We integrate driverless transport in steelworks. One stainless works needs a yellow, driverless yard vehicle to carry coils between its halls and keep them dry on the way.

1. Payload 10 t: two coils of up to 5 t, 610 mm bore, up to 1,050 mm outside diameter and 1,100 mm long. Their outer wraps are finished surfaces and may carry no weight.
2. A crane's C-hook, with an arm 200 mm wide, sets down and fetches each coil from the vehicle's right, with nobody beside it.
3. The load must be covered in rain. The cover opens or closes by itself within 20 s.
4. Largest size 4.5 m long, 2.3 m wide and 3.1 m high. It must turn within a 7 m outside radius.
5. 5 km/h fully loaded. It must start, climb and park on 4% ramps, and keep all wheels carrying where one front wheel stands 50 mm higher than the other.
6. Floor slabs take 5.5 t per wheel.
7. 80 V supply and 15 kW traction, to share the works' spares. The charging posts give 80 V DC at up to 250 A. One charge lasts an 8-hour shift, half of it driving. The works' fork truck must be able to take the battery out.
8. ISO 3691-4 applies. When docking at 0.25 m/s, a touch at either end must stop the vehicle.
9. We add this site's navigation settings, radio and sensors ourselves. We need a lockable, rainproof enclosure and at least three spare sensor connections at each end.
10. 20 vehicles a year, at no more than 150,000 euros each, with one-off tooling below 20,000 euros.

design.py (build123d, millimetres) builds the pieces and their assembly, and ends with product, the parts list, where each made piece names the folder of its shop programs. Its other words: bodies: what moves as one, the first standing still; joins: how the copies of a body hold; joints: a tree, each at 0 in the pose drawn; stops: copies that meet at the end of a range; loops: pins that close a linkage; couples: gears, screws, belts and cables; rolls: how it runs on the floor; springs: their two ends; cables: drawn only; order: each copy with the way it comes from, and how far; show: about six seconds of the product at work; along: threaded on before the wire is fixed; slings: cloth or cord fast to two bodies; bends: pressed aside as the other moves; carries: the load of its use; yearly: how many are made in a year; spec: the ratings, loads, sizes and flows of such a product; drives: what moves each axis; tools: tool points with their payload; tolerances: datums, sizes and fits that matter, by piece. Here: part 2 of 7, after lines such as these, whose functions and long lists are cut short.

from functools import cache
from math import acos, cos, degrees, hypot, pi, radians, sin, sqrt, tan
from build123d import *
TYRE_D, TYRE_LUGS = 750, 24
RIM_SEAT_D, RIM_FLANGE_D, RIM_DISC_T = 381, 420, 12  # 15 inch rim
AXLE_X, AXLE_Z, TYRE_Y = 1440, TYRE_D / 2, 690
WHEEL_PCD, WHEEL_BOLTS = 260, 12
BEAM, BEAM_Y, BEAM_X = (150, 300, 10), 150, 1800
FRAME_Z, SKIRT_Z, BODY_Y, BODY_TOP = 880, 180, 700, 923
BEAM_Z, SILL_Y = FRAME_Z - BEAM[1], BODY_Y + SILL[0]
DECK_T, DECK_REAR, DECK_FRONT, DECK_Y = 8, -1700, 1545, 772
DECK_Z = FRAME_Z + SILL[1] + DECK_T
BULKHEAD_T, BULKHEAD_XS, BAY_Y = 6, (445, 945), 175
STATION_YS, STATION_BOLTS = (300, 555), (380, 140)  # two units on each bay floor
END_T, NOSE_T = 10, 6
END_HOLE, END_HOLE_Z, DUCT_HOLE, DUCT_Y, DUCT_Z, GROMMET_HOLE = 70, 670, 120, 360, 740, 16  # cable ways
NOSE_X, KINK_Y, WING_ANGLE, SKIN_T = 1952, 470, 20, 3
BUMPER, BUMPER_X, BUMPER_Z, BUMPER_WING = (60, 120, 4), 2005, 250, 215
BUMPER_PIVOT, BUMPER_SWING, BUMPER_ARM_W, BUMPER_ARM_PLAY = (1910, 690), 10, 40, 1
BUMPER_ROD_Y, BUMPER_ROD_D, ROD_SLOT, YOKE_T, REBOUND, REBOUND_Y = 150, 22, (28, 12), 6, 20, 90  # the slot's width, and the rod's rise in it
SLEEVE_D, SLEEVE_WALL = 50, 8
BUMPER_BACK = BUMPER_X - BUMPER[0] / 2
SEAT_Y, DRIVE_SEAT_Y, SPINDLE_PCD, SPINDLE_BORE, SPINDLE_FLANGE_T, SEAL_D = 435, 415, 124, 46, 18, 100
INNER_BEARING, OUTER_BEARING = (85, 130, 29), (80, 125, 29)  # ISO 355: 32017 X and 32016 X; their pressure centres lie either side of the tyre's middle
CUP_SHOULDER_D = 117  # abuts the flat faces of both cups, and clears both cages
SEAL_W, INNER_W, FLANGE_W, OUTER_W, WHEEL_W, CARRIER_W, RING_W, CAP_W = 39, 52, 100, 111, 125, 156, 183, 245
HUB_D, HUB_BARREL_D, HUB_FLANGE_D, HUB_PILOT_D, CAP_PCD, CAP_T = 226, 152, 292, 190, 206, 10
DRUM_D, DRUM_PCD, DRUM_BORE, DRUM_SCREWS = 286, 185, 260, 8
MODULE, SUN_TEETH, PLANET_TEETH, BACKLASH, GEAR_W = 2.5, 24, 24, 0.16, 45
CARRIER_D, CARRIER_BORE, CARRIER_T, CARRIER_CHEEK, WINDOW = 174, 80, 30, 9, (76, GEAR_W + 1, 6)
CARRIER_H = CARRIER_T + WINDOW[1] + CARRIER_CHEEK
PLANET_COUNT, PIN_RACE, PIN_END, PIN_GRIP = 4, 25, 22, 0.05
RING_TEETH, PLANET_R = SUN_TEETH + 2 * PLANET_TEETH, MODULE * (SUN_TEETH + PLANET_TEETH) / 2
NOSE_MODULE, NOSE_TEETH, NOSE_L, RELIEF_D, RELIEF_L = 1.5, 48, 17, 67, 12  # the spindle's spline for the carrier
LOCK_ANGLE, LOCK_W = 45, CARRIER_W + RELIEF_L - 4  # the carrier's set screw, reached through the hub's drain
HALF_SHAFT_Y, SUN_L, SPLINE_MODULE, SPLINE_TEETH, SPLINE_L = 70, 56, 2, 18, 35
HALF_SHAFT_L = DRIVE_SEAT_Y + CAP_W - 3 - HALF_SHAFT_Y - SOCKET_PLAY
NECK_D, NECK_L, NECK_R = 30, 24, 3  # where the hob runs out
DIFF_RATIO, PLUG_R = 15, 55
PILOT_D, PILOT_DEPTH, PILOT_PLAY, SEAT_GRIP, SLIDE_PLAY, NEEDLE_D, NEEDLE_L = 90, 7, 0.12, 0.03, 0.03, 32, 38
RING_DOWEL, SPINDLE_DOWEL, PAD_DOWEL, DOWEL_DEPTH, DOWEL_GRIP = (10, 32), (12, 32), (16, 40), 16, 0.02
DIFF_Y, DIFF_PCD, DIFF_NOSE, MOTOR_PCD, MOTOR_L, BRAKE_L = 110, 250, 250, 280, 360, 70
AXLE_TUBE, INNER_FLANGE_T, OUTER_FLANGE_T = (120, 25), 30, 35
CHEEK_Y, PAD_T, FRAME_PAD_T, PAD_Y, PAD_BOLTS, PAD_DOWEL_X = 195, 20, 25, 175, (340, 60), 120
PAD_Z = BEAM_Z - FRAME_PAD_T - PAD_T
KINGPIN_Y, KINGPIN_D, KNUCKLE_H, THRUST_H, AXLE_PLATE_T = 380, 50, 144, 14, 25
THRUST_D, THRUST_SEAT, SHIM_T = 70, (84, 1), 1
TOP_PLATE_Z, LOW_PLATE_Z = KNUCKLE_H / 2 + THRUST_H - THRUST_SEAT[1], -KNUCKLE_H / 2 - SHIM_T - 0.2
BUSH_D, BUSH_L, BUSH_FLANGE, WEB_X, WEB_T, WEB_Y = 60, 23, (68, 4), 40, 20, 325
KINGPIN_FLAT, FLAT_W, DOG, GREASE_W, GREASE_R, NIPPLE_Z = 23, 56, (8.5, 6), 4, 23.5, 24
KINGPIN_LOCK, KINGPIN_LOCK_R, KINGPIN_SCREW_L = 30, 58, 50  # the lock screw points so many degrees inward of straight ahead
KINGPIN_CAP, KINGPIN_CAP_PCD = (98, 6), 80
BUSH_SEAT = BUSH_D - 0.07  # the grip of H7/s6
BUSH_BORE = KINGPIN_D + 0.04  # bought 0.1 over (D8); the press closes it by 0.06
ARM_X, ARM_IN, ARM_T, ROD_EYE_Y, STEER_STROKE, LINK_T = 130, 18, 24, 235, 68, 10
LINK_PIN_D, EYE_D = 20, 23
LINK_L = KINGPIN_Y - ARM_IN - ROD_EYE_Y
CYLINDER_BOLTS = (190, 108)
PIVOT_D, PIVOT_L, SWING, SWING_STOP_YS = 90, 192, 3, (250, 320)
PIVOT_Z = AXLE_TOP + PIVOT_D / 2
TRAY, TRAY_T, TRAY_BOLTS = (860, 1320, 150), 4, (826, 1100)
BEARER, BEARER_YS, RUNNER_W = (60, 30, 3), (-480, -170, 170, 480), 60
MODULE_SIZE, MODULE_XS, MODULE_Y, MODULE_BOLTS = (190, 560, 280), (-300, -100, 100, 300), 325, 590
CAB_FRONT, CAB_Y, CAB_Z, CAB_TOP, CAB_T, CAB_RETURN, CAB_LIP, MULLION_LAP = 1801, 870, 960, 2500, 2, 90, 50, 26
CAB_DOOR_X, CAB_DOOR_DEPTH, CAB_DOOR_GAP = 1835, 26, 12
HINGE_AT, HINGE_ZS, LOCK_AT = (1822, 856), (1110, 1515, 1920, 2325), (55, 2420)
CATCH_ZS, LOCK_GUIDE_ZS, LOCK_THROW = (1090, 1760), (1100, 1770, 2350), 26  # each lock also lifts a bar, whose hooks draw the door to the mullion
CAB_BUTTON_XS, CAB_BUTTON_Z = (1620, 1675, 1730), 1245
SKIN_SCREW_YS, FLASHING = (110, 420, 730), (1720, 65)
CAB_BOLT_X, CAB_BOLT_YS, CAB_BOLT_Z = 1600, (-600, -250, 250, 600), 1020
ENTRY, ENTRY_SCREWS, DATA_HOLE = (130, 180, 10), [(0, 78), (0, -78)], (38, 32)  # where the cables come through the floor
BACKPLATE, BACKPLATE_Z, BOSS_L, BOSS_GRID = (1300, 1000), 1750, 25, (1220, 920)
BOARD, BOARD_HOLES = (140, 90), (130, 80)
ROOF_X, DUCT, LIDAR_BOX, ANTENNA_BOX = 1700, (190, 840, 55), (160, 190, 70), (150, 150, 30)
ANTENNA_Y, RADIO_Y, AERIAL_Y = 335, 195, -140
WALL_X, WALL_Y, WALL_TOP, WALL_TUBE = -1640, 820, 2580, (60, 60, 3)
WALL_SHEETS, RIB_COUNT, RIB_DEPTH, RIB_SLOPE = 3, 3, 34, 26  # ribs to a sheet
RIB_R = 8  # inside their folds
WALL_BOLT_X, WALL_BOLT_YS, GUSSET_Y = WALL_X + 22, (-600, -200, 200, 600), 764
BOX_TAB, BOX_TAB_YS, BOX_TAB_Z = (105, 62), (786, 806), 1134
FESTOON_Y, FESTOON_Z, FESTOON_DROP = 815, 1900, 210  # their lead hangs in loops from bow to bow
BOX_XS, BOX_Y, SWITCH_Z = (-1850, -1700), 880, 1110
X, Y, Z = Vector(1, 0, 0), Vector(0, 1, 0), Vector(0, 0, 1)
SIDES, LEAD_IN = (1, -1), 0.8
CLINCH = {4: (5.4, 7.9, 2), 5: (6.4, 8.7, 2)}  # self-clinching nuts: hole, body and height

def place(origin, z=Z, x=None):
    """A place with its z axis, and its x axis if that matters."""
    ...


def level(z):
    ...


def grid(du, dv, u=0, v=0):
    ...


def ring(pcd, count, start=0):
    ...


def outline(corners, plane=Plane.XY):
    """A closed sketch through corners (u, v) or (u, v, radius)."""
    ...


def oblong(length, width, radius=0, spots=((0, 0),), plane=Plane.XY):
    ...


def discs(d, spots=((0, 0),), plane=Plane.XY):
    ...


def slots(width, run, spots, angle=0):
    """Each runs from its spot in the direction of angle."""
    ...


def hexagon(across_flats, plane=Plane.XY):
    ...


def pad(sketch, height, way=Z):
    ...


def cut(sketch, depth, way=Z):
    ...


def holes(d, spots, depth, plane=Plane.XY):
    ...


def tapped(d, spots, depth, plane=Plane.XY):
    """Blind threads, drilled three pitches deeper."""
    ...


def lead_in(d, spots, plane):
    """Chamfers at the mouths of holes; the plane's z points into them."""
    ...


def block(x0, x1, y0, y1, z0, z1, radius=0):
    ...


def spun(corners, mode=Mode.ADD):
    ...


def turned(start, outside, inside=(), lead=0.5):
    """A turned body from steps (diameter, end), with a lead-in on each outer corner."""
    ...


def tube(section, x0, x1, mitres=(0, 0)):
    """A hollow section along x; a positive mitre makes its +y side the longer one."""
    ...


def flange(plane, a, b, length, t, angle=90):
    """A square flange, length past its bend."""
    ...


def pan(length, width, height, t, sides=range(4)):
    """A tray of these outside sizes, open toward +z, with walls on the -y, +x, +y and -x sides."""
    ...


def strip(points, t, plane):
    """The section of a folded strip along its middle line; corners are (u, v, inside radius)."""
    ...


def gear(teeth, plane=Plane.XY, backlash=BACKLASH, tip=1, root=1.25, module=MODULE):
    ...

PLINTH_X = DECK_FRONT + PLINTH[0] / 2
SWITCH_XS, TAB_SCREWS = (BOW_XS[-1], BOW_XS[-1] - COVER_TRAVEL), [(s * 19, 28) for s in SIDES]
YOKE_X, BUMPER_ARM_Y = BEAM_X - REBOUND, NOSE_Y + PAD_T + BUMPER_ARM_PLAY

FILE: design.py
SLEEVE_L = BUMPER_BACK - BUMPER_PIVOT[0] + (BUMPER_PIVOT[0] - BEAM_X - END_T) / cos(radians(BUMPER_SWING)) - (BUMPER_PIVOT[1] - BUMPER_Z) * tan(radians(BUMPER_SWING))


def make_bumper_lug():
    back = BEAM_X + END_T - BUMPER_PIVOT[0]
    with BuildPart() as part:
        pad(outline([(back, -60), (24, -24, 15), (24, 24, 15), (back, 24)]), PAD_T)
        holes(16, [(0, 0)], PAD_T)
    return part.part


def make_bumper_arm():
    """Hangs behind the fascia, and reaches out under it to the bar."""
    half, toe, foot = BUMPER_ARM_W / 2, BUMPER_BACK - BUMPER_PIVOT[0], BUMPER_Z - BUMPER_PIVOT[1]
    with BuildPart() as part:
        pad(outline([(half, 24, 15), (-half, 24, 15), (-half, foot + 40, 30), (half + 10, foot - 30, 30), (toe, foot - 30), (toe, foot + 40), (half, foot + 40, 20)]), PAD_T)
        holes(EYE_D, [(0, 0)], PAD_T)
    return part.part


def make_bumper_rod():
    """Passes freely through the end plate, and holds the bumper in against its springs."""
    length = BUMPER_BACK - YOKE_X
    with BuildPart() as part:
        turned(0, [(BUMPER_ROD_D, length), (16, length + 32)])
    return part.part


def make_bumper_sleeve():
    """Guides the spring; its slanted end lands flat on the end plate."""
    with BuildPart() as part:
        turned(0, [(SLEEVE_D, SLEEVE_L + 10)], [(SLEEVE_D - 2 * SLEEVE_WALL, SLEEVE_L + 10)], 0)
        split(bisect_by=Plane((0, 0, SLEEVE_L), z_dir=(sin(radians(BUMPER_SWING)), 0, -cos(radians(BUMPER_SWING)))))
    return part.part


def make_bumper_yoke():
    """Rests on two buffers behind the end plate, in front of the switch, and leaves its field when the bumper is pushed."""
    with BuildPart() as part:
        pad(oblong(2 * BUMPER_ROD_Y + 50, 50, 10), YOKE_T)
        holes(16.5, [(s * BUMPER_ROD_Y, 0) for s in SIDES], YOKE_T)
        holes(6, [(s * REBOUND_Y, 0) for s in SIDES], YOKE_T)
    return part.part


def make_bumper_spring():
    with BuildPart() as part:
        turned(0, [(62, BUMPER_BACK - BEAM_X - END_T)], [(54, BUMPER_BACK - BEAM_X - END_T)], 0)
    return part.part


# Wheel ends: z points outward from the spindle's seating face
SPINDLE_BOLTS, SPINDLE_DOWELS, CAP_SCREWS, RING_DOWELS = ring(SPINDLE_PCD, 8, 22.5), ring(SPINDLE_PCD, 4), ring(CAP_PCD, 12), ring(CAP_PCD, 4, 15)
PLANET_SPOTS = ring(2 * PLANET_R, PLANET_COUNT)
NUT_W, NOSE_W, PLANET_W = OUTER_W + OUTER_BEARING[2], CARRIER_W + RELIEF_L, CARRIER_W + CARRIER_T + 0.5
NEEDLE_Z = (GEAR_W - NEEDLE_L) / 2


def radial(r, z=LOCK_W):
    """On the line of the hub's drain; its z points away from the axis."""
    way = X.rotate(Axis.Z, LOCK_ANGLE)
    return place(way * r + Z * z, way, Z)


def make_spindle_blank():
    top = NOSE_W + NOSE_L
    with BuildPart() as part:
        turned(1 - PILOT_DEPTH, [(PILOT_D - PILOT_PLAY, 0), (148, SPINDLE_FLANGE_T), (SEAL_D, INNER_W), (INNER_BEARING[0] - SLIDE_PLAY, INNER_W + INNER_BEARING[2] + 3), (OUTER_BEARING[0], CARRIER_W),
                                 (RELIEF_D, NOSE_W), (NOSE_MODULE * (NOSE_TEETH + 2), top)], [(SPINDLE_BORE, top)])
        pad(discs(NOSE_MODULE * (NOSE_TEETH + 2), plane=level(NOSE_W)) - discs(RELIEF_D, plane=level(NOSE_W)), 1)  # the blade leaves the relief's edges square
        pad(discs(OUTER_BEARING[0], plane=level(CARRIER_W)) - discs(RELIEF_D, plane=level(CARRIER_W)), 1, -Z)
    return part.part


def make_spindle():
    """Both cones slide on, so that the hub comes off by hand."""
    with BuildPart() as part:
        add(make_spindle_blank())
        cut(discs(90, plane=level(NOSE_W)) - gear(NOSE_TEETH, level(NOSE_W), module=NOSE_MODULE), NOSE_L)
        holes(13.5, SPINDLE_BOLTS, SPINDLE_FLANGE_T)
        holes(SPINDLE_DOWEL[0] + SLIDE_PLAY, SPINDLE_DOWELS, SPINDLE_FLANGE_T)
    return part.part


def make_hub():
    top = RING_W + 2.5
    with BuildPart() as part:
        turned(SEAL_W, [(HUB_BARREL_D, FLANGE_W), (HUB_FLANGE_D, WHEEL_W), (HUB_D, RING_W), (HUB_PILOT_D - PILOT_PLAY, top)],
               [(INNER_BEARING[1] - SEAT_GRIP, INNER_W + INNER_BEARING[2]), (CUP_SHOULDER_D, OUTER_W), (OUTER_BEARING[1] - SEAT_GRIP, NUT_W), (CARRIER_D + 6, top)])
        holes(16, ring(WHEEL_PCD, WHEEL_BOLTS), WHEEL_W - FLANGE_W, level(FLANGE_W))
        tapped(10, ring(DRUM_PCD, DRUM_SCREWS), 16, level(FLANGE_W))
        tapped(8, CAP_SCREWS, 22, -level(RING_W))
        holes(RING_DOWEL[0] - DOWEL_GRIP, RING_DOWELS, DOWEL_DEPTH, level(RING_W - DOWEL_DEPTH))
        holes(12, [(0, 0)], 40, Plane(radial(CARRIER_D / 2)))  # drain
    return part.part


def make_brake_drum():
    with BuildPart() as part:
        turned(28, [(DRUM_D, FLANGE_W)], [(DRUM_BORE, FLANGE_W - 12), (HUB_BARREL_D + 0.1, FLANGE_W)], 1)
        holes(11, ring(DRUM_PCD, DRUM_SCREWS), 12, level(FLANGE_W - 12))
    return part.part


def hub_ring(bores, lead):
    top = bores[-1][1]
    with BuildPart() as part:
        turned(RING_W, [(HUB_D, top)], bores, lead)
        holes(9, CAP_SCREWS, top - RING_W, level(RING_W))
    return part.part


def make_hub_spacer():
    return hub_ring([(HUB_PILOT_D, CAP_W + DRIVE_SEAT_Y - SEAT_Y)], 0.5)


def make_ring_gear_blank():
    return hub_ring([(HUB_PILOT_D, RING_W + 3), (MODULE * (RING_TEETH - 2), CAP_W - 3), (HUB_PILOT_D, CAP_W)], 0)


RING_GAPS = dict(teeth=RING_TEETH, backlash=-BACKLASH, tip=1.25, root=0.9)
CARRIER_GAPS = dict(teeth=NOSE_TEETH, backlash=BACKLASH - 0.12, tip=1.1, root=0.85, module=NOSE_MODULE)


def make_ring_gear():
    with BuildPart() as part:
        add(make_ring_gear_blank())
        cut(gear(plane=level(RING_W), **RING_GAPS), CAP_W - RING_W)
        holes(RING_DOWEL[0] + SLIDE_PLAY, RING_DOWELS, CAP_W - RING_W, level(RING_W))
    return part.part


def make_hub_cap():
    top = CAP_W + CAP_T
    with BuildPart() as part:
        turned(CAP_W - 2.5, [(HUB_PILOT_D - PILOT_PLAY, CAP_W), (HUB_D, top)])
        with Locations(*[(x, y, top) for x, y in CAP_SCREWS]):
            CounterSinkHole(4.5, 9, counter_sink_angle=90)
        holes(10, [(PLUG_R, 0)], top)  # oil plug
    return part.part


def make_dowel(d, length):
    with BuildPart() as part:
        turned(0, [(d, length)], lead=1)
    return part.part


def make_carrier_blank():
    with BuildPart() as part:
        turned(0, [(CARRIER_D, CARRIER_H)], [(NOSE_MODULE * (NOSE_TEETH + 2) + 1, RELIEF_L + 1), (NOSE_MODULE * (NOSE_TEETH - 2), CARRIER_T - 1), (CARRIER_BORE, CARRIER_H)])
    return part.part


LOCK_THREAD_R = 58


def make_planet_carrier():
    """A cage that holds each pin at both ends. It is filled on the bench, and slides on and off the spindle's spline as a whole."""
    with BuildPart() as part:
        add(make_carrier_blank())
        cut(gear(**CARRIER_GAPS), CARRIER_T)
        for plane in (Plane.YZ, Plane.XZ):
            cut(oblong(*WINDOW, [(0, CARRIER_T + WINDOW[1] / 2)], plane.offset(-CARRIER_D)), 2 * CARRIER_D, plane.z_dir)
        holes(PIN_RACE, PLANET_SPOTS, CARRIER_T)
        holes(PIN_END, PLANET_SPOTS, CARRIER_H)
        holes(8, [(0, 0)], LOCK_THREAD_R, Plane(radial(0, LOCK_W - CARRIER_W)))
        holes(9, [(0, 0)], 40, Plane(radial(LOCK_THREAD_R, LOCK_W - CARRIER_W)))
    return part.part


def make_planet_pin():
    """Pressed in from behind until its shoulder meets the outer cheek; the spindle's nut stands behind it."""
    with BuildPart() as part:
        turned(1, [(PIN_RACE + PIN_GRIP, CARRIER_T - 1), (PIN_RACE, CARRIER_H - CARRIER_CHEEK), (PIN_END, CARRIER_H)])
    return part.part


def make_planet_blank():
    with BuildPart() as part:
        turned(0, [(MODULE * (PLANET_TEETH + 2), GEAR_W)], [(NEEDLE_D - 4, NEEDLE_Z), (NEEDLE_D - SEAT_GRIP, GEAR_W)])
    return part.part


def make_planet():
    with BuildPart() as part:
        add(make_planet_blank())
        cut(discs(80) - gear(PLANET_TEETH), GEAR_W)
    return part.part


def make_half_shaft_blank():
    r, sun, neck, shoulder = SPLINE_MODULE * (SPLINE_TEETH + 2) / 2, MODULE * (SUN_TEETH + 2) / 2, SPLINE_L + NECK_L, HALF_SHAFT_L - SUN_L
    with BuildPart() as part:
        spun([(0, 0), (r, 0), (r, SPLINE_L), (NECK_D / 2, SPLINE_L, NECK_R), (NECK_D / 2, neck, NECK_R), (r, neck), (r, shoulder - 1.2), (r + 1.2, shoulder), (sun, shoulder), (sun, HALF_SHAFT_L), (0, HALF_SHAFT_L)])
    return part.part


HALF_SHAFT_TEETH = ((SPLINE_MODULE, SPLINE_TEETH, 0, SPLINE_L + NECK_R), (MODULE, SUN_TEETH, HALF_SHAFT_L - SUN_L, SUN_L))


def make_half_shaft():
    """A spline for the differential at one end, the hub's sun at the other."""
    with BuildPart() as part:
        add(make_half_shaft_blank())
        for module, teeth, z, length in HALF_SHAFT_TEETH:
            cut(discs(80, plane=level(z)) - gear(teeth, level(z), module=module), length)
    return part.part


def make_tyre(width):
    r, w, seat = TYRE_D / 2, width / 2, RIM_SEAT_D / 2
    half = [(seat, w - 22), (RIM_FLANGE_D / 2 + 1, w - 22), (RIM_FLANGE_D / 2 + 8, w - 6), (r - 95, w, 200), (r, w - 12, 28)]
    with BuildPart() as part:
        spun([(u, -v, *f) for u, v, *f in half] + half[::-1])
        for side in SIDES:
            groove = outline([(r - 16, side * 14), (r + 5, side * 14), (r + 5, side * (w + 5)), (r - 52, side * (w + 5)), (r - 16, side * (w - 38))], Plane.XZ.offset(-9))
            with PolarLocations(0, TYRE_LUGS, 90 / TYRE_LUGS * side):
                add(Solid.extrude(groove.face(), -Y * 18), mode=Mode.SUBTRACT)
    return part.part


def make_rim(width, seat_y):
    w, seat, lip, disc = width / 2 - 22, RIM_SEAT_D / 2, RIM_FLANGE_D / 2, seat_y + WHEEL_W - TYRE_Y + width / 2
    with BuildPart() as part:
        spun([(seat, -w), (lip, -w), (lip, -w - 12, 5), (178, -w - 12), (178, disc), (HUB_D / 2 + 0.2, disc), (HUB_D / 2 + 0.2, disc + RIM_DISC_T), (164, disc + RIM_DISC_T, 5),
              (168, w + 12, 6), (184, w + 12), (188, w + 20, 3), (lip, w + 20, 8), (lip, w), (seat, w)])
        holes(17.5, ring(WHEEL_PCD, WHEEL_BOLTS), RIM_DISC_T, level(disc))
    return part.part


def make_bearing_cone(size):
    bore, outside, width = size
    with BuildPart() as part:
        spun([(bore / 2, 0), (outside / 2 - 4, 0), (outside / 2 - 9, width), (bore / 2, width)])
    return part.part


def make_bearing_cup(size):
    bore, outside, width = size
    with BuildPart() as part:
        spun([(outside / 2 - 3.96, 0), (outside / 2, 0), (outside / 2, width), (outside / 2 - 8.96, width)])
    return part.part


def make_ring(bore, outside, width):
    with BuildPart() as part:
        turned(0, [(outside, width)], [(bore, width)], 0)
    return part.part


def make_lock_nut():
    with BuildPart() as part:
        turned(0, [(105, 15)], [(OUTER_BEARING[0], 15)], 1)
        cut(oblong(8, 8, 0, ring(105, 4)), 15)
    return part.part


def make_drum_brake():
    with BuildPart() as part:
        turned(18, [(DRUM_D + 4, 24)], [(SEAL_D + 1, 24)])
        holes(13.5, SPINDLE_BOLTS, 6, level(18))
        pad(discs(DRUM_BORE - 1, plane=level(24)) - discs(DRUM_BORE - 40, plane=level(24)) - oblong(70, 300, plane=level(24)), 54)
        block(-40, 40, 92, 120, 24, 60)
        block(-40, 40, -120, -98, 24, 50)
    return part.part


# Drive axle
DIFF_BOLTS, MOTOR_BOLTS, BRAKE_SCREWS, ENCODER_SCREWS = ring(DIFF_PCD, 12, 15), ring(MOTOR_PCD, 4, 45), ring(170, 3), ring(76, 2)
TUBE_YS = (DIFF_Y + INNER_FLANGE_T, DRIVE_SEAT_Y - OUTER_FLANGE_T)


def make_axle_tube():
    with BuildPart() as part:
        turned(0, [(AXLE_TUBE[0], TUBE_YS[1] - TUBE_YS[0])], [(AXLE_TUBE[0] - 2 * AXLE_TUBE[1], TUBE_YS[1] - TUBE_YS[0])], 0)
    return part.part


def make_inner_flange():
    with BuildPart() as part:
        turned(-5, [(100 - PILOT_PLAY, 0), (DIFF_PCD + 40, INNER_FLANGE_T), (69.7, INNER_FLANGE_T + 8)], [(50, INNER_FLANGE_T + 8)])
        holes(17.5, DIFF_BOLTS, INNER_FLANGE_T)
    return part.part


def make_outer_flange():
    with BuildPart() as part:
        turned(-OUTER_FLANGE_T - 8, [(69.7, -OUTER_FLANGE_T), (160, 0)], [(50, -PILOT_DEPTH), (PILOT_D, 0)])
        tapped(12, SPINDLE_BOLTS, 24, -level(0))
        holes(SPINDLE_DOWEL[0] - DOWEL_GRIP, SPINDLE_DOWELS, DOWEL_DEPTH, level(-DOWEL_DEPTH))
    return part.part


def make_axle_cheek():
    top = PAD_Z - AXLE_Z
    with BuildPart() as part:
        pad(discs(AXLE_TUBE[0] + 44), PAD_T)
        block(-72, 72, 0, top, 0, PAD_T)
        holes(AXLE_TUBE[0] + 0.4, [(0, 0)], PAD_T)
        holes(28, DIFF_BOLTS[2:4], PAD_T)  # the key reaches the flange screws through these
    return part.part


def axle_pad(d, t, fit):
    with BuildPart() as part:
        pad(oblong(PAD_BOLTS[0] + 64, PAD_BOLTS[1] + 64, 10), t)
        holes(d, grid(*PAD_BOLTS), t)
        holes(PAD_DOWEL[0] + fit, [(PAD_DOWEL_X, 0)], t)
    return part.part


def make_axle_pad():
    return axle_pad(22, PAD_T, 0.2)


def make_frame_pad():
    return axle_pad(20, FRAME_PAD_T, -DOWEL_GRIP)


def make_differential_case():
    """z is the wheel axis and x the motor's."""
    with BuildPart() as part:
        spun([(0, -DIFF_Y), (146, -DIFF_Y), (150, -70, 30), (150, 70, 30), (146, DIFF_Y), (0, DIFF_Y)])
        pad(discs(200, plane=Plane.YZ), DIFF_NOSE, X)
        pad(discs(MOTOR_PCD + 30, plane=Plane.YZ.offset(DIFF_NOSE - 25)), 25, X)
        holes(12, MOTOR_BOLTS, 25, Plane.YZ.offset(DIFF_NOSE - 25))
        holes(56.1, [(0, 0)], DIFF_NOSE, Plane.YZ)
        holes(100.1, [(0, 0)], 40.2, Plane.YZ.offset(DIFF_NOSE - 100.1))
        holes(190, [(0, 0)], 2 * HALF_SHAFT_Y - 24, level(12 - HALF_SHAFT_Y))
        holes(180, [(0, 0)], 5, Plane.YZ.offset(DIFF_NOSE - 5))
        for plane in (level(-DIFF_Y), -level(DIFF_Y)):
            holes(100, [(0, 0)], 6, plane)
            holes(60.1, [(0, 0)], DIFF_Y - HALF_SHAFT_Y + 12, plane)
            holes(95.1, [(0, 0)], 18.2, plane.offset(DIFF_Y - HALF_SHAFT_Y - 18.1))
            tapped(16, DIFF_BOLTS, 30, plane)
    return part.part


def make_differential_output():
    with BuildPart() as part:
        spun([(0, -48), (22, -48), (54, -16), (54, -12.1), (30, -12.1), (30, 0), (47.5, 0), (47.5, 18), (30, 18), (30, SPLINE_L - 2), (0, SPLINE_L - 2)])
        cut(gear(SPLINE_TEETH, backlash=BACKLASH - 0.12, tip=1.1, root=0.85, module=SPLINE_MODULE), SPLINE_L)
    return part.part


def make_differential_input():
    with BuildPart() as part:
        spun([(0, 25 - DIFF_NOSE), (24, 25 - DIFF_NOSE), (52, 53 - DIFF_NOSE), (52, 78 - DIFF_NOSE), (28, 78 - DIFF_NOSE), (28, -100), (50, -100), (50, -60), (28, -60), (28, -6), (17.5, -6), (17.5, -56), (0, -56)])
        cut(oblong(21, 10, 0, [(10.5, 0)], level(-56)), 50)
    return part.part


def make_motor_stator():
    with BuildPart() as part:
        turned(-4, [(179.9, 0), (MOTOR_PCD + 30, 18), (216, MOTOR_L)], [(35.1, 40), (131, MOTOR_L - 40), (35.1, MOTOR_L)])
        with PolarLocations(0, 18, 10):
            add(Solid.make_box(14, 6, MOTOR_L - 50, Plane((106, -3, 30))))
        block(-60, 60, 100, 165, 150, 290, 8)  # terminal box
        holes(13.5, MOTOR_BOLTS, 18)
        tapped(8, BRAKE_SCREWS, 16, -level(MOTOR_L))
    return part.part


def make_motor_rotor():
    with BuildPart() as part:
        turned(-55, [(35, 40.5), (130, MOTOR_L - 40.5), (35, MOTOR_L + 30), (15, MOTOR_L + BRAKE_L + 25)])
        for z0, z1 in ((-52, -10), (MOTOR_L + 2, MOTOR_L + 21)):  # DIN 6885 keys
            block(0, 20.8, -5, 5, z0, z1)
    return part.part


def make_brake_disc():
    """Floats on the shaft's key, between the motor's end shield and the brake."""
    with BuildPart() as part:
        turned(0.2, [(60, 4), (150, 18), (60, 21.8)], [(35.03, 21.8)])
        cut(oblong(21, 10, 0, [(10.5, 0)]), 22)
    return part.part


def make_motor_brake():
    with BuildPart() as part:
        turned(0, [(195, BRAKE_L)], [(151, 22), (40, BRAKE_L)], 2)
        holes(9, BRAKE_SCREWS, BRAKE_L)
        tapped(4, ENCODER_SCREWS, 10, -level(BRAKE_L))
        block(-6, 6, -135, -95, 25, 37)  # hand release
    return part.part


def make_motor_encoder():
    with BuildPart() as part:
        turned(0, [(88, 3), (58, 38)], [(15.2, 28), (0, 38)])
        holes(4.5, ENCODER_SCREWS, 3)
    return part.part


# Steering axle
ENCODER_TAB, KINGPIN_SPOTS = [(s * 20, -62) for s in SIDES], [(0, s * KINGPIN_Y) for s in SIDES]
KINGPIN_CAP_SCREWS, GREASE_Z = ring(KINGPIN_CAP_PCD, 4, 45), (KNUCKLE_H + THRUST_H) / 2


def axle_plate(mouth):
    with BuildPart() as part:
        with BuildSketch() as plan:
            with Locations(*KINGPIN_SPOTS):
                Circle(50)
            Polygon(*[(a * x, b * y) for a, b, way in ((1, 1, 1), (-1, 1, -1), (-1, -1, 1), (1, -1, -1)) for x, y in ((WEB_X + WEB_T + 12, WEB_Y), (50, KINGPIN_Y))[::way]], align=None)
        pad(plan.sketch, AXLE_PLATE_T)
        holes(BUSH_SEAT, KINGPIN_SPOTS, AXLE_PLATE_T)
        lead_in(BUSH_SEAT, KINGPIN_SPOTS, mouth)
    return part.part


def make_axle_low_plate():
    with BuildPart() as part:
        add(axle_plate(Plane.XY))
        tapped(6, [(u, y + v) for _, y in KINGPIN_SPOTS for u, v in KINGPIN_CAP_SCREWS], 13)
    return part.part


def make_axle_top_plate():
    with BuildPart() as part:
        add(axle_plate(-level(AXLE_PLATE_T)))
        holes(THRUST_SEAT[0], KINGPIN_SPOTS, THRUST_SEAT[1])
        tapped(5, [(x, s * (KINGPIN_Y + y)) for s in SIDES for x, y in ENCODER_TAB], 12, -level(AXLE_PLATE_T))
    return part.part


def make_axle_web():
    with BuildPart() as part:
        block(-WEB_Y, WEB_Y, LOW_PLATE_Z, TOP_PLATE_Z, 0, WEB_T)
        cut(oblong(110, 70, 12, [(s * WEB_Y, 0) for s in SIDES]), WEB_T)  # the steering arms swing in here
        holes(12, grid(*CYLINDER_BOLTS), WEB_T)
    return part.part


def make_pivot_tube():
    with BuildPart() as part:
        turned(0, [(PIVOT_D, PIVOT_L)], [(BUSH_SEAT, PIVOT_L)])
    return part.part


def make_axle_bush():
    with BuildPart() as part:
        turned(-BUSH_FLANGE[1], [(BUSH_FLANGE[0], 0), (BUSH_D, BUSH_L)], [(BUSH_BORE, BUSH_L)])
    return part.part


HANGER_Y, HANGER_GAP, HANGER_TIE = BEAM_Y + BEAM[0] / 2 - 2 * BEAM[2], PIVOT_L + 2 * BUSH_FLANGE[1] + 1, 60
PIVOT_SPAN = HANGER_GAP + 2 * AXLE_PLATE_T


def make_hanger():
    half, top = HANGER_Y, BEAM_Z - PIVOT_Z
    with BuildPart() as part:
        pad(outline([(half, top), (-half, top), (-half, top - 25), (-40, -55, 40), (40, -55, 40), (half, top - 25)]), AXLE_PLATE_T)
        holes(KINGPIN_D, [(0, 0)], AXLE_PLATE_T)
        lead_in(KINGPIN_D, [(0, 0)], -level(AXLE_PLATE_T))
    return part.part


def make_hanger_tie():
    """Joins the hangers into a saddle, which is bored before it is welded under the frame."""
    with BuildPart() as part:
        pad(oblong(HANGER_GAP, HANGER_TIE), PAD_T)
    return part.part


def make_swing_stop():
    """Steel, on the main beam's web and over the axle's: past the swing, the frame stands on the outer front wheel."""
    beam, (inner, outer) = BEAM_Y + BEAM[0] / 2, SWING_STOP_YS
    sole = lambda y: (y, PIVOT_Z - PIVOT_D / 2 / cos(radians(SWING)) + y * tan(radians(SWING)))
    return plate([sole(inner), sole(outer), (outer, BEAM_Z - 20), (beam + 20, FRAME_Z - 30), (beam, FRAME_Z - 30), (beam, BEAM_Z - 40)], AXLE_PLATE_T)


def make_pivot_pin():
    with BuildPart() as part:
        turned(-10, [(66, 0), (KINGPIN_D - 0.04, PIVOT_SPAN - 0.5)], lead=1)
        tapped(16, [(0, 0)], 30, -level(PIVOT_SPAN - 0.5))
    return part.part


def make_pivot_washer():
    with BuildPart() as part:
        turned(0, [(66, 10)], [(17.5, 10)])
    return part.part


def make_kingpin():
    with BuildPart() as part:
        turned(LOW_PLATE_Z - AXLE_PLATE_T + 0.5, [(KINGPIN_D - 0.04, TOP_PLATE_Z + AXLE_PLATE_T)], lead=1)
        flat = Plane.XZ.offset(KINGPIN_FLAT)
        cut(oblong(KINGPIN_D, FLAT_W, plane=flat), 5, -Y)  # the lock screw bears here
        cut(discs(DOG[0] + 0.1, plane=flat), DOG[1] + 1, Y)  # and its dog stands here
        holes(GREASE_W, [(0, -GREASE_R - GREASE_W / 2)], GREASE_Z)  # a round groove leads grease from the flat into the thrust bearing
        with Locations((0, -GREASE_R - GREASE_W / 2, GREASE_Z)):
            Sphere(GREASE_W / 2, mode=Mode.SUBTRACT)
    return part.part


def make_kingpin_screw():
    """z = 0 is the shoulder behind its dog."""
    top = KINGPIN_SCREW_L - DOG[1]
    with BuildPart() as part:
        turned(-DOG[1], [(DOG[0], 0), (12, top)])
        cut(hexagon(6, level(top)), 6, -Z)
    return part.part


def make_kingpin_cap():
    """Shuts the bore below: dirt stays out, and the pin can't drop."""
    with BuildPart() as part:
        pad(discs(KINGPIN_CAP[0]), KINGPIN_CAP[1])
        holes(6.6, KINGPIN_CAP_SCREWS, KINGPIN_CAP[1])
    return part.part


def make_thrust_seal():
    """Grips the bearing's upper washer; its lip runs on the knuckle, and lets old grease out."""
    r, bore = THRUST_D / 2, THRUST_D / 2 - 1  # stretched on by 3%
    with BuildPart() as part:
        spun([(r + 5, -0.3), (r + 6.5, -0.3), (r + 5, 4), (r + 5, THRUST_H), (bore, THRUST_H), (bore, THRUST_H / 2 + 0.5), (r + 2, THRUST_H / 2 + 0.5), (r + 2, 4)])
    return part.part


def make_grease_nipple():
    with BuildPart() as part:
        turned(-5, [(6, 0), (4.5, 6), (6.5, 10)], lead=1)
        pad(hexagon(7), 3)
        holes(2, [(0, 0)], 15, level(-5))
    return part.part


KNUCKLE_FACE, LOCK_WAY = SEAT_Y - KINGPIN_Y, X.rotate(Axis.Z, -KINGPIN_LOCK)
LOCK_FACE = [((KINGPIN_LOCK_R + 45 * LOCK_WAY.Y) / LOCK_WAY.X, -45, 12), (78, (KINGPIN_LOCK_R - 78 * LOCK_WAY.X) / LOCK_WAY.Y, 12)]
KNUCKLE_PLAN = [(78, KNUCKLE_FACE, 3), (-78, KNUCKLE_FACE, 3), (-78, 15, 12), (-30, -45, 30), *LOCK_FACE]
STEERING_ARM = [*KNUCKLE_PLAN[:2], (-78, 25, 12), (-ARM_X - 28, 10, 27), (-ARM_X - 28, -45, 27), *KNUCKLE_PLAN[4:]]


def make_knuckle():
    face = Plane((0, KNUCKLE_FACE, 0), X, -Y)
    with BuildPart() as part:
        pad(outline(KNUCKLE_PLAN, level(-KNUCKLE_H / 2)), KNUCKLE_H)
        pad(outline(STEERING_ARM, level(-ARM_T / 2)), ARM_T)
        holes(KINGPIN_D, [(0, 0)], KNUCKLE_H, level(-KNUCKLE_H / 2))
        for mouth in (level(-KNUCKLE_H / 2), -level(KNUCKLE_H / 2)):
            lead_in(KINGPIN_D, [(0, 0)], mouth)
        holes(EYE_D, [(-ARM_X, -ARM_IN)], ARM_T, level(-ARM_T / 2))
        holes(PILOT_D, [(0, 0)], PILOT_DEPTH, face)
        tapped(12, SPINDLE_BOLTS, 24, face)
        lock = Plane(LOCK_WAY * KINGPIN_LOCK_R, Z, -LOCK_WAY)
        holes(12, [(0, 0)], KINGPIN_LOCK_R, lock)
        holes(5, [(NIPPLE_Z, 0)], KINGPIN_LOCK_R, lock)
        holes(6, [(NIPPLE_Z, 0)], 8, lock)
    return part.part


def make_steering_link():
    with BuildPart() as part:
        with BuildSketch() as plan:
            SlotCenterToCenter(LINK_L, 44)
        pad(plan.sketch, LINK_T)
        holes(LINK_PIN_D, [(s * LINK_L / 2, 0) for s in SIDES], LINK_T)
    return part.part


LINK_GRIP = ARM_T + 1 + 2 * LINK_T


def make_link_pin():
    with BuildPart() as part:
        turned(-LINK_GRIP - 26, [(16, -LINK_GRIP), (LINK_PIN_D - 0.04, 0), (32, 6)])
    return part.part


def make_steering_cylinder():
    """Bore 70, rod 45; z is its axis and x points to the axle's web."""
    foot = ARM_X - WEB_X - WEB_T
    with BuildPart() as part:
        turned(-125, [(85, 125)], [(45.05, -STEER_STROKE - 20), (70, STEER_STROKE + 20), (45.05, 125)], 1)
        for z in (-CYLINDER_BOLTS[0] / 2, CYLINDER_BOLTS[0] / 2):
            block(foot - 25, foot, -66, 66, z - 18, z + 18)
            block(38, foot, -30, 30, z - 18, z + 18)
            pad(discs(26, [(0, z)], Plane.YZ.offset(-55)), 16, X)  # G 3/8 port
        holes(13.5, grid(*CYLINDER_BOLTS[::-1]), 25, Plane.YZ.offset(foot - 25))
    return part.part


def make_steering_rod():
    with BuildPart() as part:
        turned(-ROD_EYE_Y - 22, [(45, -20), (69.95, 20), (45, ROD_EYE_Y + 22)], lead=1)
        for z in (-ROD_EYE_Y - 26, ROD_EYE_Y - 34):
            cut(oblong(50, 20, 0, [(0, s * (ARM_T / 2 + 10)) for s in SIDES], level(z)), 60)
        holes(EYE_D, [(0, s * ROD_EYE_Y) for s in SIDES], 50, Plane.XZ.offset(-25))
    return part.part


def make_steering_encoder():
    with BuildPart() as part:
        turned(0, [(84, 26)], [(70, 5), (0, 26)], 2)
        block(-30, 30, -72, -37, 0, 6, 6)
        holes(5.5, ENCODER_TAB, 6)
    return part.part


def make_magnet():
    with BuildPart() as part:
        pad(discs(10), 3)
    return part.part


def make_buffer(d, height, stud, length):
    with BuildPart() as part:
        turned(0, [(d, height)], lead=1)
        pad(discs(stud), length, -Z)
    return part.part

# Battery and power units
def make_battery_tray():
    with BuildPart() as part:
        pan(*TRAY, TRAY_T)
        holes(11, grid(*TRAY_BOLTS), TRAY_T)
        holes(9, [(x, s * MODULE_Y + e * MODULE_BOLTS / 2) for x in MODULE_XS for s in SIDES for e in SIDES], TRAY_T)
    return part.part


def make_tray_bearer():
    """Spans from runner to runner under the tray. A fork truck lifts the pack by these, clear of the modules' nuts."""
    with BuildPart() as part:
        tube(BEARER, RUNNER_W + 3 - BULKHEAD_XS[0], BULKHEAD_XS[0] - RUNNER_W - 3)
    return part.part


def make_battery_module():
    length, width, height = MODULE_SIZE
    with BuildPart() as part:
        pad(oblong(length, width, 8), height)
        pad(oblong(80, MODULE_BOLTS + 24, 4), 6)
        holes(9, [(0, s * MODULE_BOLTS / 2) for s in SIDES], 6)
        cut(oblong(length - 24, 70, 6, [(0, y) for y in (-130, -45, 45, 130)], level(height - 4)), 4)
        pad(discs(30, [(0, s * (width / 2 - 45)) for s in SIDES], level(height)), 30)  # terminals
    return part.part


def unit_foot():
    pad(oblong(STATION_BOLTS[0] + 30, STATION_BOLTS[1] + 50, 8), 6)
    holes(9, grid(*STATION_BOLTS), 6)


def make_power_unit(length, width, height, fins=0):
    """A sealed power unit on its foot plate, with cooling fins if it runs warm."""
    with BuildPart() as part:
        unit_foot()
        pad(oblong(length, width, 10, plane=level(6)), height - 6)
        if fins:
            cut(oblong(length - 110, width / fins / 2, 0, [(0, (k + 0.5 - fins / 2) * width / (fins + 1)) for k in range(fins)], level(height - 25)), 25)
    return part.part


def make_power_pack():
    with BuildPart() as part:
        unit_foot()
        block(-30, 40, -80, 80, 6, 210, 4)  # manifold
        pad(discs(165, [(0, 105)], Plane.YZ.offset(-175)), 150, X)  # motor
        block(40, 175, -90, 90, 12, 200, 16)  # tank
        pad(discs(40, [(120, 0)], level(200)), 25)
        block(-20, 30, -70, 70, 210, 260, 4)  # proportional valve
    return part.part


def make_brake_actuator():
    with BuildPart() as part:
        unit_foot()
        block(-40, 80, -55, 55, 6, 130, 6)
        pad(discs(100, [(0, 70)], Plane.YZ.offset(-170)), 135, X)
        pad(discs(45, [(0, 70)], Plane.YZ.offset(75)), 90, X)
        pad(oblong(90, 70, 15, [(20, 0)], level(130)), 60)  # fluid reservoir
    return part.part


# Cabinet
CAB_DEPTH, CAB_H, CAB_MID = CAB_FRONT - DECK_FRONT, CAB_TOP - CAB_Z - 2 * SKIN_T, (CAB_TOP + CAB_Z) / 2
HINGE_FOOT, HINGE_LEAF = [(-37, 6), (-37, 20)], [(-28, 38), (-28, 54)]  # from the hinge's pin: outward, up


def make_cabinet_shell():
    t, half, high = CAB_T, CAB_Y - 2 * CAB_T, CAB_H / 2
    with BuildPart() as part:
        pad(oblong(2 * half, CAB_H), t)
        holes(9, [(y, CAB_BOLT_Z - CAB_MID) for y in CAB_BOLT_YS], t)
        holes(GROMMET_HOLE, [(FESTOON_Y, FESTOON_Z - CAB_MID)], t)
        for side in SIDES:
            wall = flange(Plane.XY, (side * half, -side * high), (side * half, side * high), CAB_DEPTH - 4 * t, t)
            flange(wall, (high, CAB_DEPTH - 4 * t), (-high, CAB_DEPTH - 4 * t), CAB_RETURN - 2 * t, t)
        holes(CLINCH[5][0], [(s * (HINGE_AT[1] + y), z + up - CAB_MID) for s in SIDES for z in HINGE_ZS for y, up in HINGE_FOOT], t, level(CAB_DEPTH - t))
        holes(22.3, [(CAB_BUTTON_Z - CAB_MID, x - DECK_FRONT) for x in CAB_BUTTON_XS], t, Plane.YZ.offset(CAB_Y - t))
    return part.part


def cabinet_end():
    """Floor or roof, with its lip toward +z."""
    t, lip = SKIN_T, CAB_Y - CAB_RETURN - 1
    with BuildPart() as part:
        block(0, CAB_DEPTH - 2 * t, -CAB_Y, CAB_Y, 0, t, 4)
        wall = flange(Plane.XY, (CAB_DEPTH - 2 * t, -lip), (CAB_DEPTH - 2 * t, lip), CAB_LIP - t, t)
        holes(5.5, [(0, CAB_LIP - t - MULLION_LAP)], t, wall)
    return part.part


def make_cabinet_floor():
    with BuildPart() as part:
        add(cabinet_end())
        holes(9, [(CAB_BOLT_X - DECK_FRONT, y) for y in CAB_BOLT_YS], SKIN_T)
        cut(oblong(ENTRY[0] - 20, 130, 20, [(PLINTH_X - DECK_FRONT, 0)]), SKIN_T)
        holes(8, [(CAB_DEPTH - 30, s * (CAB_Y - 120)) for s in SIDES], SKIN_T)  # drains
        holes(5.5, [(PLINTH_X - DECK_FRONT + x, y) for x, y in ENTRY_SCREWS], SKIN_T)
    return part.part


def make_floor_bar():
    """Carries the cabinet's front, which overhangs the plinth."""
    with BuildPart() as part:
        block(CAB_T, CAB_DEPTH - 2 * SKIN_T - 2, -30, 30, 0, PAD_T)
        holes(9, [(CAB_BOLT_X - DECK_FRONT, 0)], PAD_T)
    return part.part


# The cables through the cabinet's floor: place and diameter
LANES = {"supply": (-11, 46, 14), "contactor": (11, 46, 10), "rear stops": (-11, 24, 10), "panel": (11, 24, 8), "rear box": (0, 35, 10),
         "inverters": (-11, -24, 10), "front stops": (11, -24, 10), "brake bus": (11, -46, 6), "cover": (-11, -46, 10), "front box": (0, -35, 10),
         "panel supply": (0, 18, 6), "reset": (17, 35, 6), "torque off": (0, -18, 8), "pump": (0, -52, 6), "brake demand": (17, -35, 6), "parking brake": (-17, -35, 6),
         "speed": (30, 5, 6), "valve": (30, -5, 6), "rear camera": (40, -8, 6), "cover encoder": (40, 8, 6), "front camera": (47, 0, 6)}


def make_cable_entry():
    with BuildPart() as part:
        pad(oblong(*ENTRY[:2], 12), ENTRY[2])
        holes(5.5, ENTRY_SCREWS, ENTRY[2])
        for x, y, d in LANES.values():
            holes(d, [(x, y)], ENTRY[2])
    return part.part


def make_cabinet_roof():
    with BuildPart() as part:
        add(cabinet_end())
        cut(oblong(100, 2 * ANTENNA_Y + 60, 20, [(ROOF_X - DECK_FRONT, 0)]), SKIN_T)
    return part.part


MULLION_ZS = (CAB_Z + SKIN_T + CAB_LIP, CAB_TOP - SKIN_T - CAB_LIP)
MULLION_L = MULLION_ZS[1] - MULLION_ZS[0]


def make_roof_flashing():
    """Closes the slot between the roof and the fixed bow."""
    with BuildPart() as part:
        block(-FLASHING[0] / 2, FLASHING[0] / 2, 0, FLASHING[1], 0, SKIN_T)
    return part.part


def make_mullion():
    """Behind the lips of roof and floor, so that their seals run through unbroken."""
    with BuildPart() as part:
        pad(oblong(MULLION_L + 2 * MULLION_LAP + 24, 56, 4), SKIN_T)
        pad(oblong(40, 92, 3, [(z + 20 - CAB_MID, 0) for z in CATCH_ZS]), SKIN_T)  # ears for the lock bars' hooks
        holes(CLINCH[5][0], [(s * (MULLION_L / 2 + MULLION_LAP), 0) for s in SIDES], SKIN_T)
    return part.part


CAB_DOOR_W, CAB_DOOR_H = CAB_Y - CAB_DOOR_GAP / 2, CAB_TOP - CAB_Z - 4


def cabinet_door(side):
    """x runs across the cabinet, y up and z into it."""
    middle = CAB_DOOR_GAP / 2 + CAB_DOOR_W / 2
    with BuildPart() as part:
        pan(CAB_DOOR_W, CAB_DOOR_H, CAB_DOOR_DEPTH, CAB_T)
        holes(5.5, [(side * (middle - HINGE_AT[1] - y), z + up - CAB_MID) for z in HINGE_ZS for y, up in HINGE_LEAF], CAB_T)
        holes(19, [(side * (middle - LOCK_AT[0]), LOCK_AT[1] - CAB_MID)], CAB_T)
        holes(4.5, [(side * (middle - y), z - CAB_MID) for y in SKIN_SCREW_YS for z in SEAL_ZS], CAB_T)
    return part.part


def make_left_cabinet_door():
    return cabinet_door(1)


def make_right_cabinet_door():
    return cabinet_door(-1)


def make_hinge_base(side):
    back = CAB_FRONT - HINGE_AT[0]
    with BuildPart() as part:
        pad(discs(14), 30)
        pad(discs(7), 52)
        pad(outline([(x, side * y) for x, y in [(4, 0), (-4, 0), (-4, -22), (back, -22), (back, -46), (back + 4, -46), (back + 4, -30), (4, -30)][::side]]), 30)
        holes(5.5, [(side * y, z) for y, z in HINGE_FOOT], 4, Plane.YZ.offset(back))
    return part.part


def make_hinge_leaf(side):
    face = CAB_DOOR_X - CAB_T - HINGE_AT[0]
    with BuildPart() as part:
        pad(discs(14, plane=level(30)), 32)
        pad(outline([(x, side * y) for x, y in [(face, 5), (0, 5), (0, -5), (face - 6, -8), (face - 6, -38), (face, -38)][::side]], level(30)), 32)
        holes(7.1, [(0, 0)], 53)
        holes(5, [(side * y, z) for y, z in HINGE_LEAF], 6, Plane.YZ.offset(face - 6))
    return part.part


def make_lock_barrel():
    with BuildPart() as part:
        turned(-34, [(19, 0), (26, 3)], [(10.1, 3)])
    return part.part


LOCK_BACK = CAB_FRONT - SKIN_T - CAB_DOOR_X


def make_lock_cam():
    back = LOCK_BACK
    with BuildPart() as part:
        turned(back, [(16, -34.1), (10, 3.1), (14, 5)])
        pad(oblong(8, 8, plane=level(back)), 4, -Z)
        holes(4, [(0, 0)], 9, level(back - 4))
        cut(oblong(2, 10, plane=level(3.5)), 2)
    return part.part


def make_lock_tongue():
    with BuildPart() as part:
        block(-9, 9, -9, 12, 0, 6)
        pad(outline([(-1, 0), (1, 0), (9, 4.5), (9, 6), (-9, 6), (-9, 4.5)], Plane.XZ.offset(-12)), 30, Y)  # ramps draw the door onto its seal
        pad(discs(6, [(0, LOCK_THROW)], level(6)), 8)  # drives the lock bar, and stands at dead centre when locked
        cut(oblong(8, 8), 4)
        holes(4.5, [(0, 0)], 6)
    return part.part


def make_strip(length, width, height):
    with BuildPart() as part:
        block(-length / 2, length / 2, -width / 2, width / 2, -height / 2, height / 2)
    return part.part


# The seals are glued end to side into a closed loop round each door, and a frame of tube inside the door presses them
SEAL = (14, 10)
STIFFENER, SEAL_YS, SEAL_ZS = (25, 25, 2.5), (10, CAB_Y - CAB_RETURN + 10), (MULLION_ZS[0] - SEAL[0] / 2, MULLION_ZS[1] + SEAL[0] / 2)
DOOR_SEAL, SIDE_SEAL = (2 * SEAL_YS[1] - SEAL[0], *SEAL), (SEAL_ZS[1] - SEAL_ZS[0] + SEAL[0], *SEAL)
CENTRE_SEAL, LOCK_BAR_Y = (MULLION_L, 40, SEAL[1] + SKIN_T), SEAL_YS[0] + STIFFENER[0] + 0.5
STIFFENER_X, LOCK_YOKE_X = CAB_DOOR_X - CAB_T - STIFFENER[0] / 2, CAB_DOOR_X + LOCK_BACK - 9


def make_door_stiffener():
    with BuildPart() as part:
        tube(STIFFENER, SEAL_YS[0], SEAL_YS[1] - STIFFENER[0] / 2)
        holes(4, [(y, 0) for y in SKIN_SCREW_YS], STIFFENER[2], level(STIFFENER[1] / 2 - STIFFENER[2]))
    return part.part


def make_door_post():
    return bar(STIFFENER, SEAL_ZS[1] - SEAL_ZS[0] + STIFFENER[0])


def make_centre_post():
    """In each door's free edge, and behind the mullion."""
    with BuildPart() as part:
        tube(STIFFENER, SEAL_ZS[0] + STIFFENER[0] / 2, SEAL_ZS[1] - STIFFENER[0] / 2)
        holes(5, [(z, 0) for z in LOCK_GUIDE_ZS], STIFFENER[2], level(STIFFENER[1] / 2 - STIFFENER[2]))
    return part.part


def make_lock_bar():
    """Drawn in side view, locked. Each hook's ramp draws the door in by 6 mm."""
    front, back, ear, top = STIFFENER_X + 10, STIFFENER_X - 11, CAB_FRONT - 2 * SKIN_T, LOCK_AT[1]
    hook = lambda z: [(back, z - 3), (ear, z - 3, 2), (ear, z + 6), (ear - 6, z + LOCK_THROW - 4), (ear - 16, z + LOCK_THROW - 4, 3), (ear - 16, z - 22, 5), (back, z - 22)]
    hooks = [p for z in CATCH_ZS[::-1] for p in hook(z)]
    with BuildPart() as part:
        pad(outline([(front, hooks[-1][1]), (front, top + 16), (LOCK_YOKE_X, top + 16), (LOCK_YOKE_X, top - 10), (back, top - 10), *hooks[:-1]]), SKIN_T)
        cut(slots(7.2, LOCK_THROW, [(STIFFENER_X, z) for z in LOCK_GUIDE_ZS], 90), SKIN_T)
    return part.part


def make_lock_yoke():
    """The head of the lock bar, about the lock's axis; the tongue's pin runs in its slot."""
    with BuildPart() as part:
        block(LOCK_BAR_Y - LOCK_AT[0] - 2, LOCK_THROW + 12, -12, LOCK_THROW + 12, 0, SKIN_T, 2)
        cut(slots(6.2, LOCK_THROW + 2, [(-1, LOCK_THROW)]), SKIN_T)
        holes(12, [(0, 0)], SKIN_T)  # for the tongue's screw
    return part.part


def make_door_seal():
    return make_strip(*DOOR_SEAL)


def make_side_seal():
    return make_strip(*SIDE_SEAL)


def make_centre_seal():
    return make_strip(*CENTRE_SEAL)


def make_backplate_boss():
    with BuildPart() as part:
        turned(0, [(32, BOSS_L)])
        tapped(8, [(0, 0)], 16, -level(BOSS_L))
    return part.part


# What the backplate carries: middle (across, up), and width, height and depth
DEVICES = {"Navigation computer": ((-380, 280), (260, 190, 85)), "Satellite receiver": ((0, 320), (150, 110, 50)), "Radio router": ((330, 320), (160, 110, 45)),
           "Vehicle controller": ((-380, -30), (230, 160, 45)), "Cover motor driver": ((400, -290), (150, 110, 55)), "Remote receiver": ((-162, 310), (80, 130, 60))}
RAIL_DEVICES = {"Brake relay": (-160, (23, 100, 110)), "Cover contactors": (-75, (90, 100, 95)), "Safety controller": (40, (115, 100, 115)),
                "Speed monitor": (125, (45, 100, 115)), "Network switch": (200, (60, 130, 100)), "Terminal blocks": (400, (220, 60, 50))}
DIN_AT, DIN_L, BOARD_AT = (170, 20), 780, (-60, -280)


def device_screws(size):
    return [(s * (size[0] / 2 + 10), 0) for s in SIDES]


DEVICE_SCREWS = [(u + a, v) for (u, v), size in DEVICES.values() for a, _ in device_screws(size)]
DIN_SCREWS = [(DIN_AT[0] + s * (DIN_L / 2 - 10), DIN_AT[1]) for s in SIDES]


def make_backplate():
    with BuildPart() as part:
        pad(oblong(*BACKPLATE, 10), SKIN_T)
        holes(9, grid(*BOSS_GRID), SKIN_T)
        holes(CLINCH[5][0], DEVICE_SCREWS + DIN_SCREWS, SKIN_T)
        holes(3, grid(*BOARD_HOLES, *BOARD_AT), SKIN_T)
    return part.part


def make_device(size):
    width, height, depth = size
    with BuildPart() as part:
        pad(oblong(width + 40, height / 2, 5), 3)
        pad(oblong(width, height, 6), depth)
        cut(oblong(8, height - 30, 0, [(u, 0) for u in range(24 - width // 2, width // 2 - 16, 16)], level(depth - 10)), 10)
        holes(5.5, device_screws(size), 3)
    return part.part


def make_mounting_rail():
    with BuildPart() as part:  # EN 60715, 35 x 7.5
        pad(strip([(-17.5, 7), (-13, 7), (-13, 0.5), (13, 0.5), (13, 7), (17.5, 7)], 1, Plane.YZ.offset(-DIN_L / 2)), DIN_L, X)
        holes(5.5, [(s * (DIN_L / 2 - 10), 0) for s in SIDES], 1)
    return part.part


def make_rail_device(size):
    width, height, depth = size
    with BuildPart() as part:
        pad(oblong(width, height, 3, plane=level(4.5)), depth)
        cut(oblong(width, 35, plane=level(6.5)), 1)
        cut(oblong(width, 32), 7.5)
        cut(oblong(width, 16, 0, [(0, s * (height / 2 - 8)) for s in SIDES], level(depth - 12)), 20)
    return part.part


def make_interface_board():
    with BuildPart() as part:
        pad(oblong(*BOARD), 1.6)
        holes(3.2, grid(*BOARD_HOLES), 1.6)
    return part.part


def make_board_spacer():
    with BuildPart() as part:
        pad(hexagon(5.5), 10)
        pad(discs(3), 6, -Z)
        holes(3, [(0, 0)], 7, level(3))
    return part.part


def roof_box(size, fittings, window=()):
    """Upside down on the roof; fittings are fine threads."""
    with BuildPart() as part:
        pan(*size, SKIN_T)
        holes(16, [(0, -y) for y in fittings], SKIN_T)
        if window:
            holes(70, [(0, y) for y in window], SKIN_T)
    return part.part


def make_roof_duct():
    return roof_box(DUCT, (RADIO_Y, -RADIO_Y, AERIAL_Y), (-ANTENNA_Y, 0, ANTENNA_Y))


def make_lidar_box():
    return roof_box(LIDAR_BOX, [0])


def make_antenna_box():
    return roof_box(ANTENNA_BOX, [0])


def roof_fitting(corners):
    with BuildPart() as part:
        spun([(0, -10), (8, -10), (8, 0), *corners])
    return part.part


def make_lidar():
    return roof_fitting([(42, 0), (42, 30), (46, 34), (46, 104, 6), (0, 104)])


def make_satellite_antenna():
    return roof_fitting([(20, 0), (20, 26), (36, 32), (72, 38), (72, 48, 5), (40, 68, 60), (0, 68)])


def make_radio_antenna():
    return roof_fitting([(25, 0), (21, 52, 16), (0, 52)])


def make_aerial():
    return roof_fitting([(12, 0), (12, 12), (8, 14), (7, 85, 5), (0, 85)])


# End wall
WALL_H, WALL_IN = WALL_TOP - DECK_Z, WALL_Y - WALL_TUBE[0]
SHEET_W = 2 * WALL_IN / WALL_SHEETS


def make_wall_post():
    with BuildPart() as part:
        tube(WALL_TUBE, WALL_TUBE[0] / 2, WALL_H - WALL_TUBE[0] / 2, (45, 45))
        for z in (-WALL_TUBE[1] / 2, WALL_TUBE[1] / 2 - WALL_TUBE[2]):  # for the idler box; the spare pair vents the frame
            holes(5, [(BOX_TAB_Z - DECK_Z, y - WALL_Y + WALL_TUBE[0] / 2) for y in BOX_TAB_YS], WALL_TUBE[2], level(z))
    return part.part


def make_wall_rail():
    with BuildPart() as part:
        tube(WALL_TUBE, WALL_TUBE[0] / 2 - WALL_Y, WALL_Y - WALL_TUBE[0] / 2, (45, 45))
    return part.part


def make_wall_sheet():
    pitch = SHEET_W / RIB_COUNT
    crest = pitch / 4 - RIB_SLOPE / 2
    ribs = [((k + 0.5) * pitch - SHEET_W / 2 + u, v, RIB_R) for k in range(RIB_COUNT) for u, v in ((-crest - RIB_SLOPE, 0), (-crest, RIB_DEPTH), (crest, RIB_DEPTH), (crest + RIB_SLOPE, 0))]
    with BuildPart() as part:
        pad(strip([(-SHEET_W / 2, 0), *ribs, (SHEET_W / 2, 0)], CAB_T, Plane.XZ), WALL_H - 2 * WALL_TUBE[0], Y)
    return part.part


def make_wall_foot():
    with BuildPart() as part:
        block(0, 50, -WALL_IN + 40, WALL_IN - 40, 0, END_T)
        holes(11, [(WALL_BOLT_X - WALL_X, y) for y in WALL_BOLT_YS], END_T)
    return part.part


def make_wall_gusset():
    with BuildPart() as part:
        pad(outline([(0, 0), (110, 0), (110, 15), (15, 160), (0, 160)]), DECK_T)
        holes(18, [(SWITCH_XS[1] - WALL_X, SWITCH_Z - DECK_Z)], DECK_T)  # M18 x 1 for the cover's end switch
    return part.part
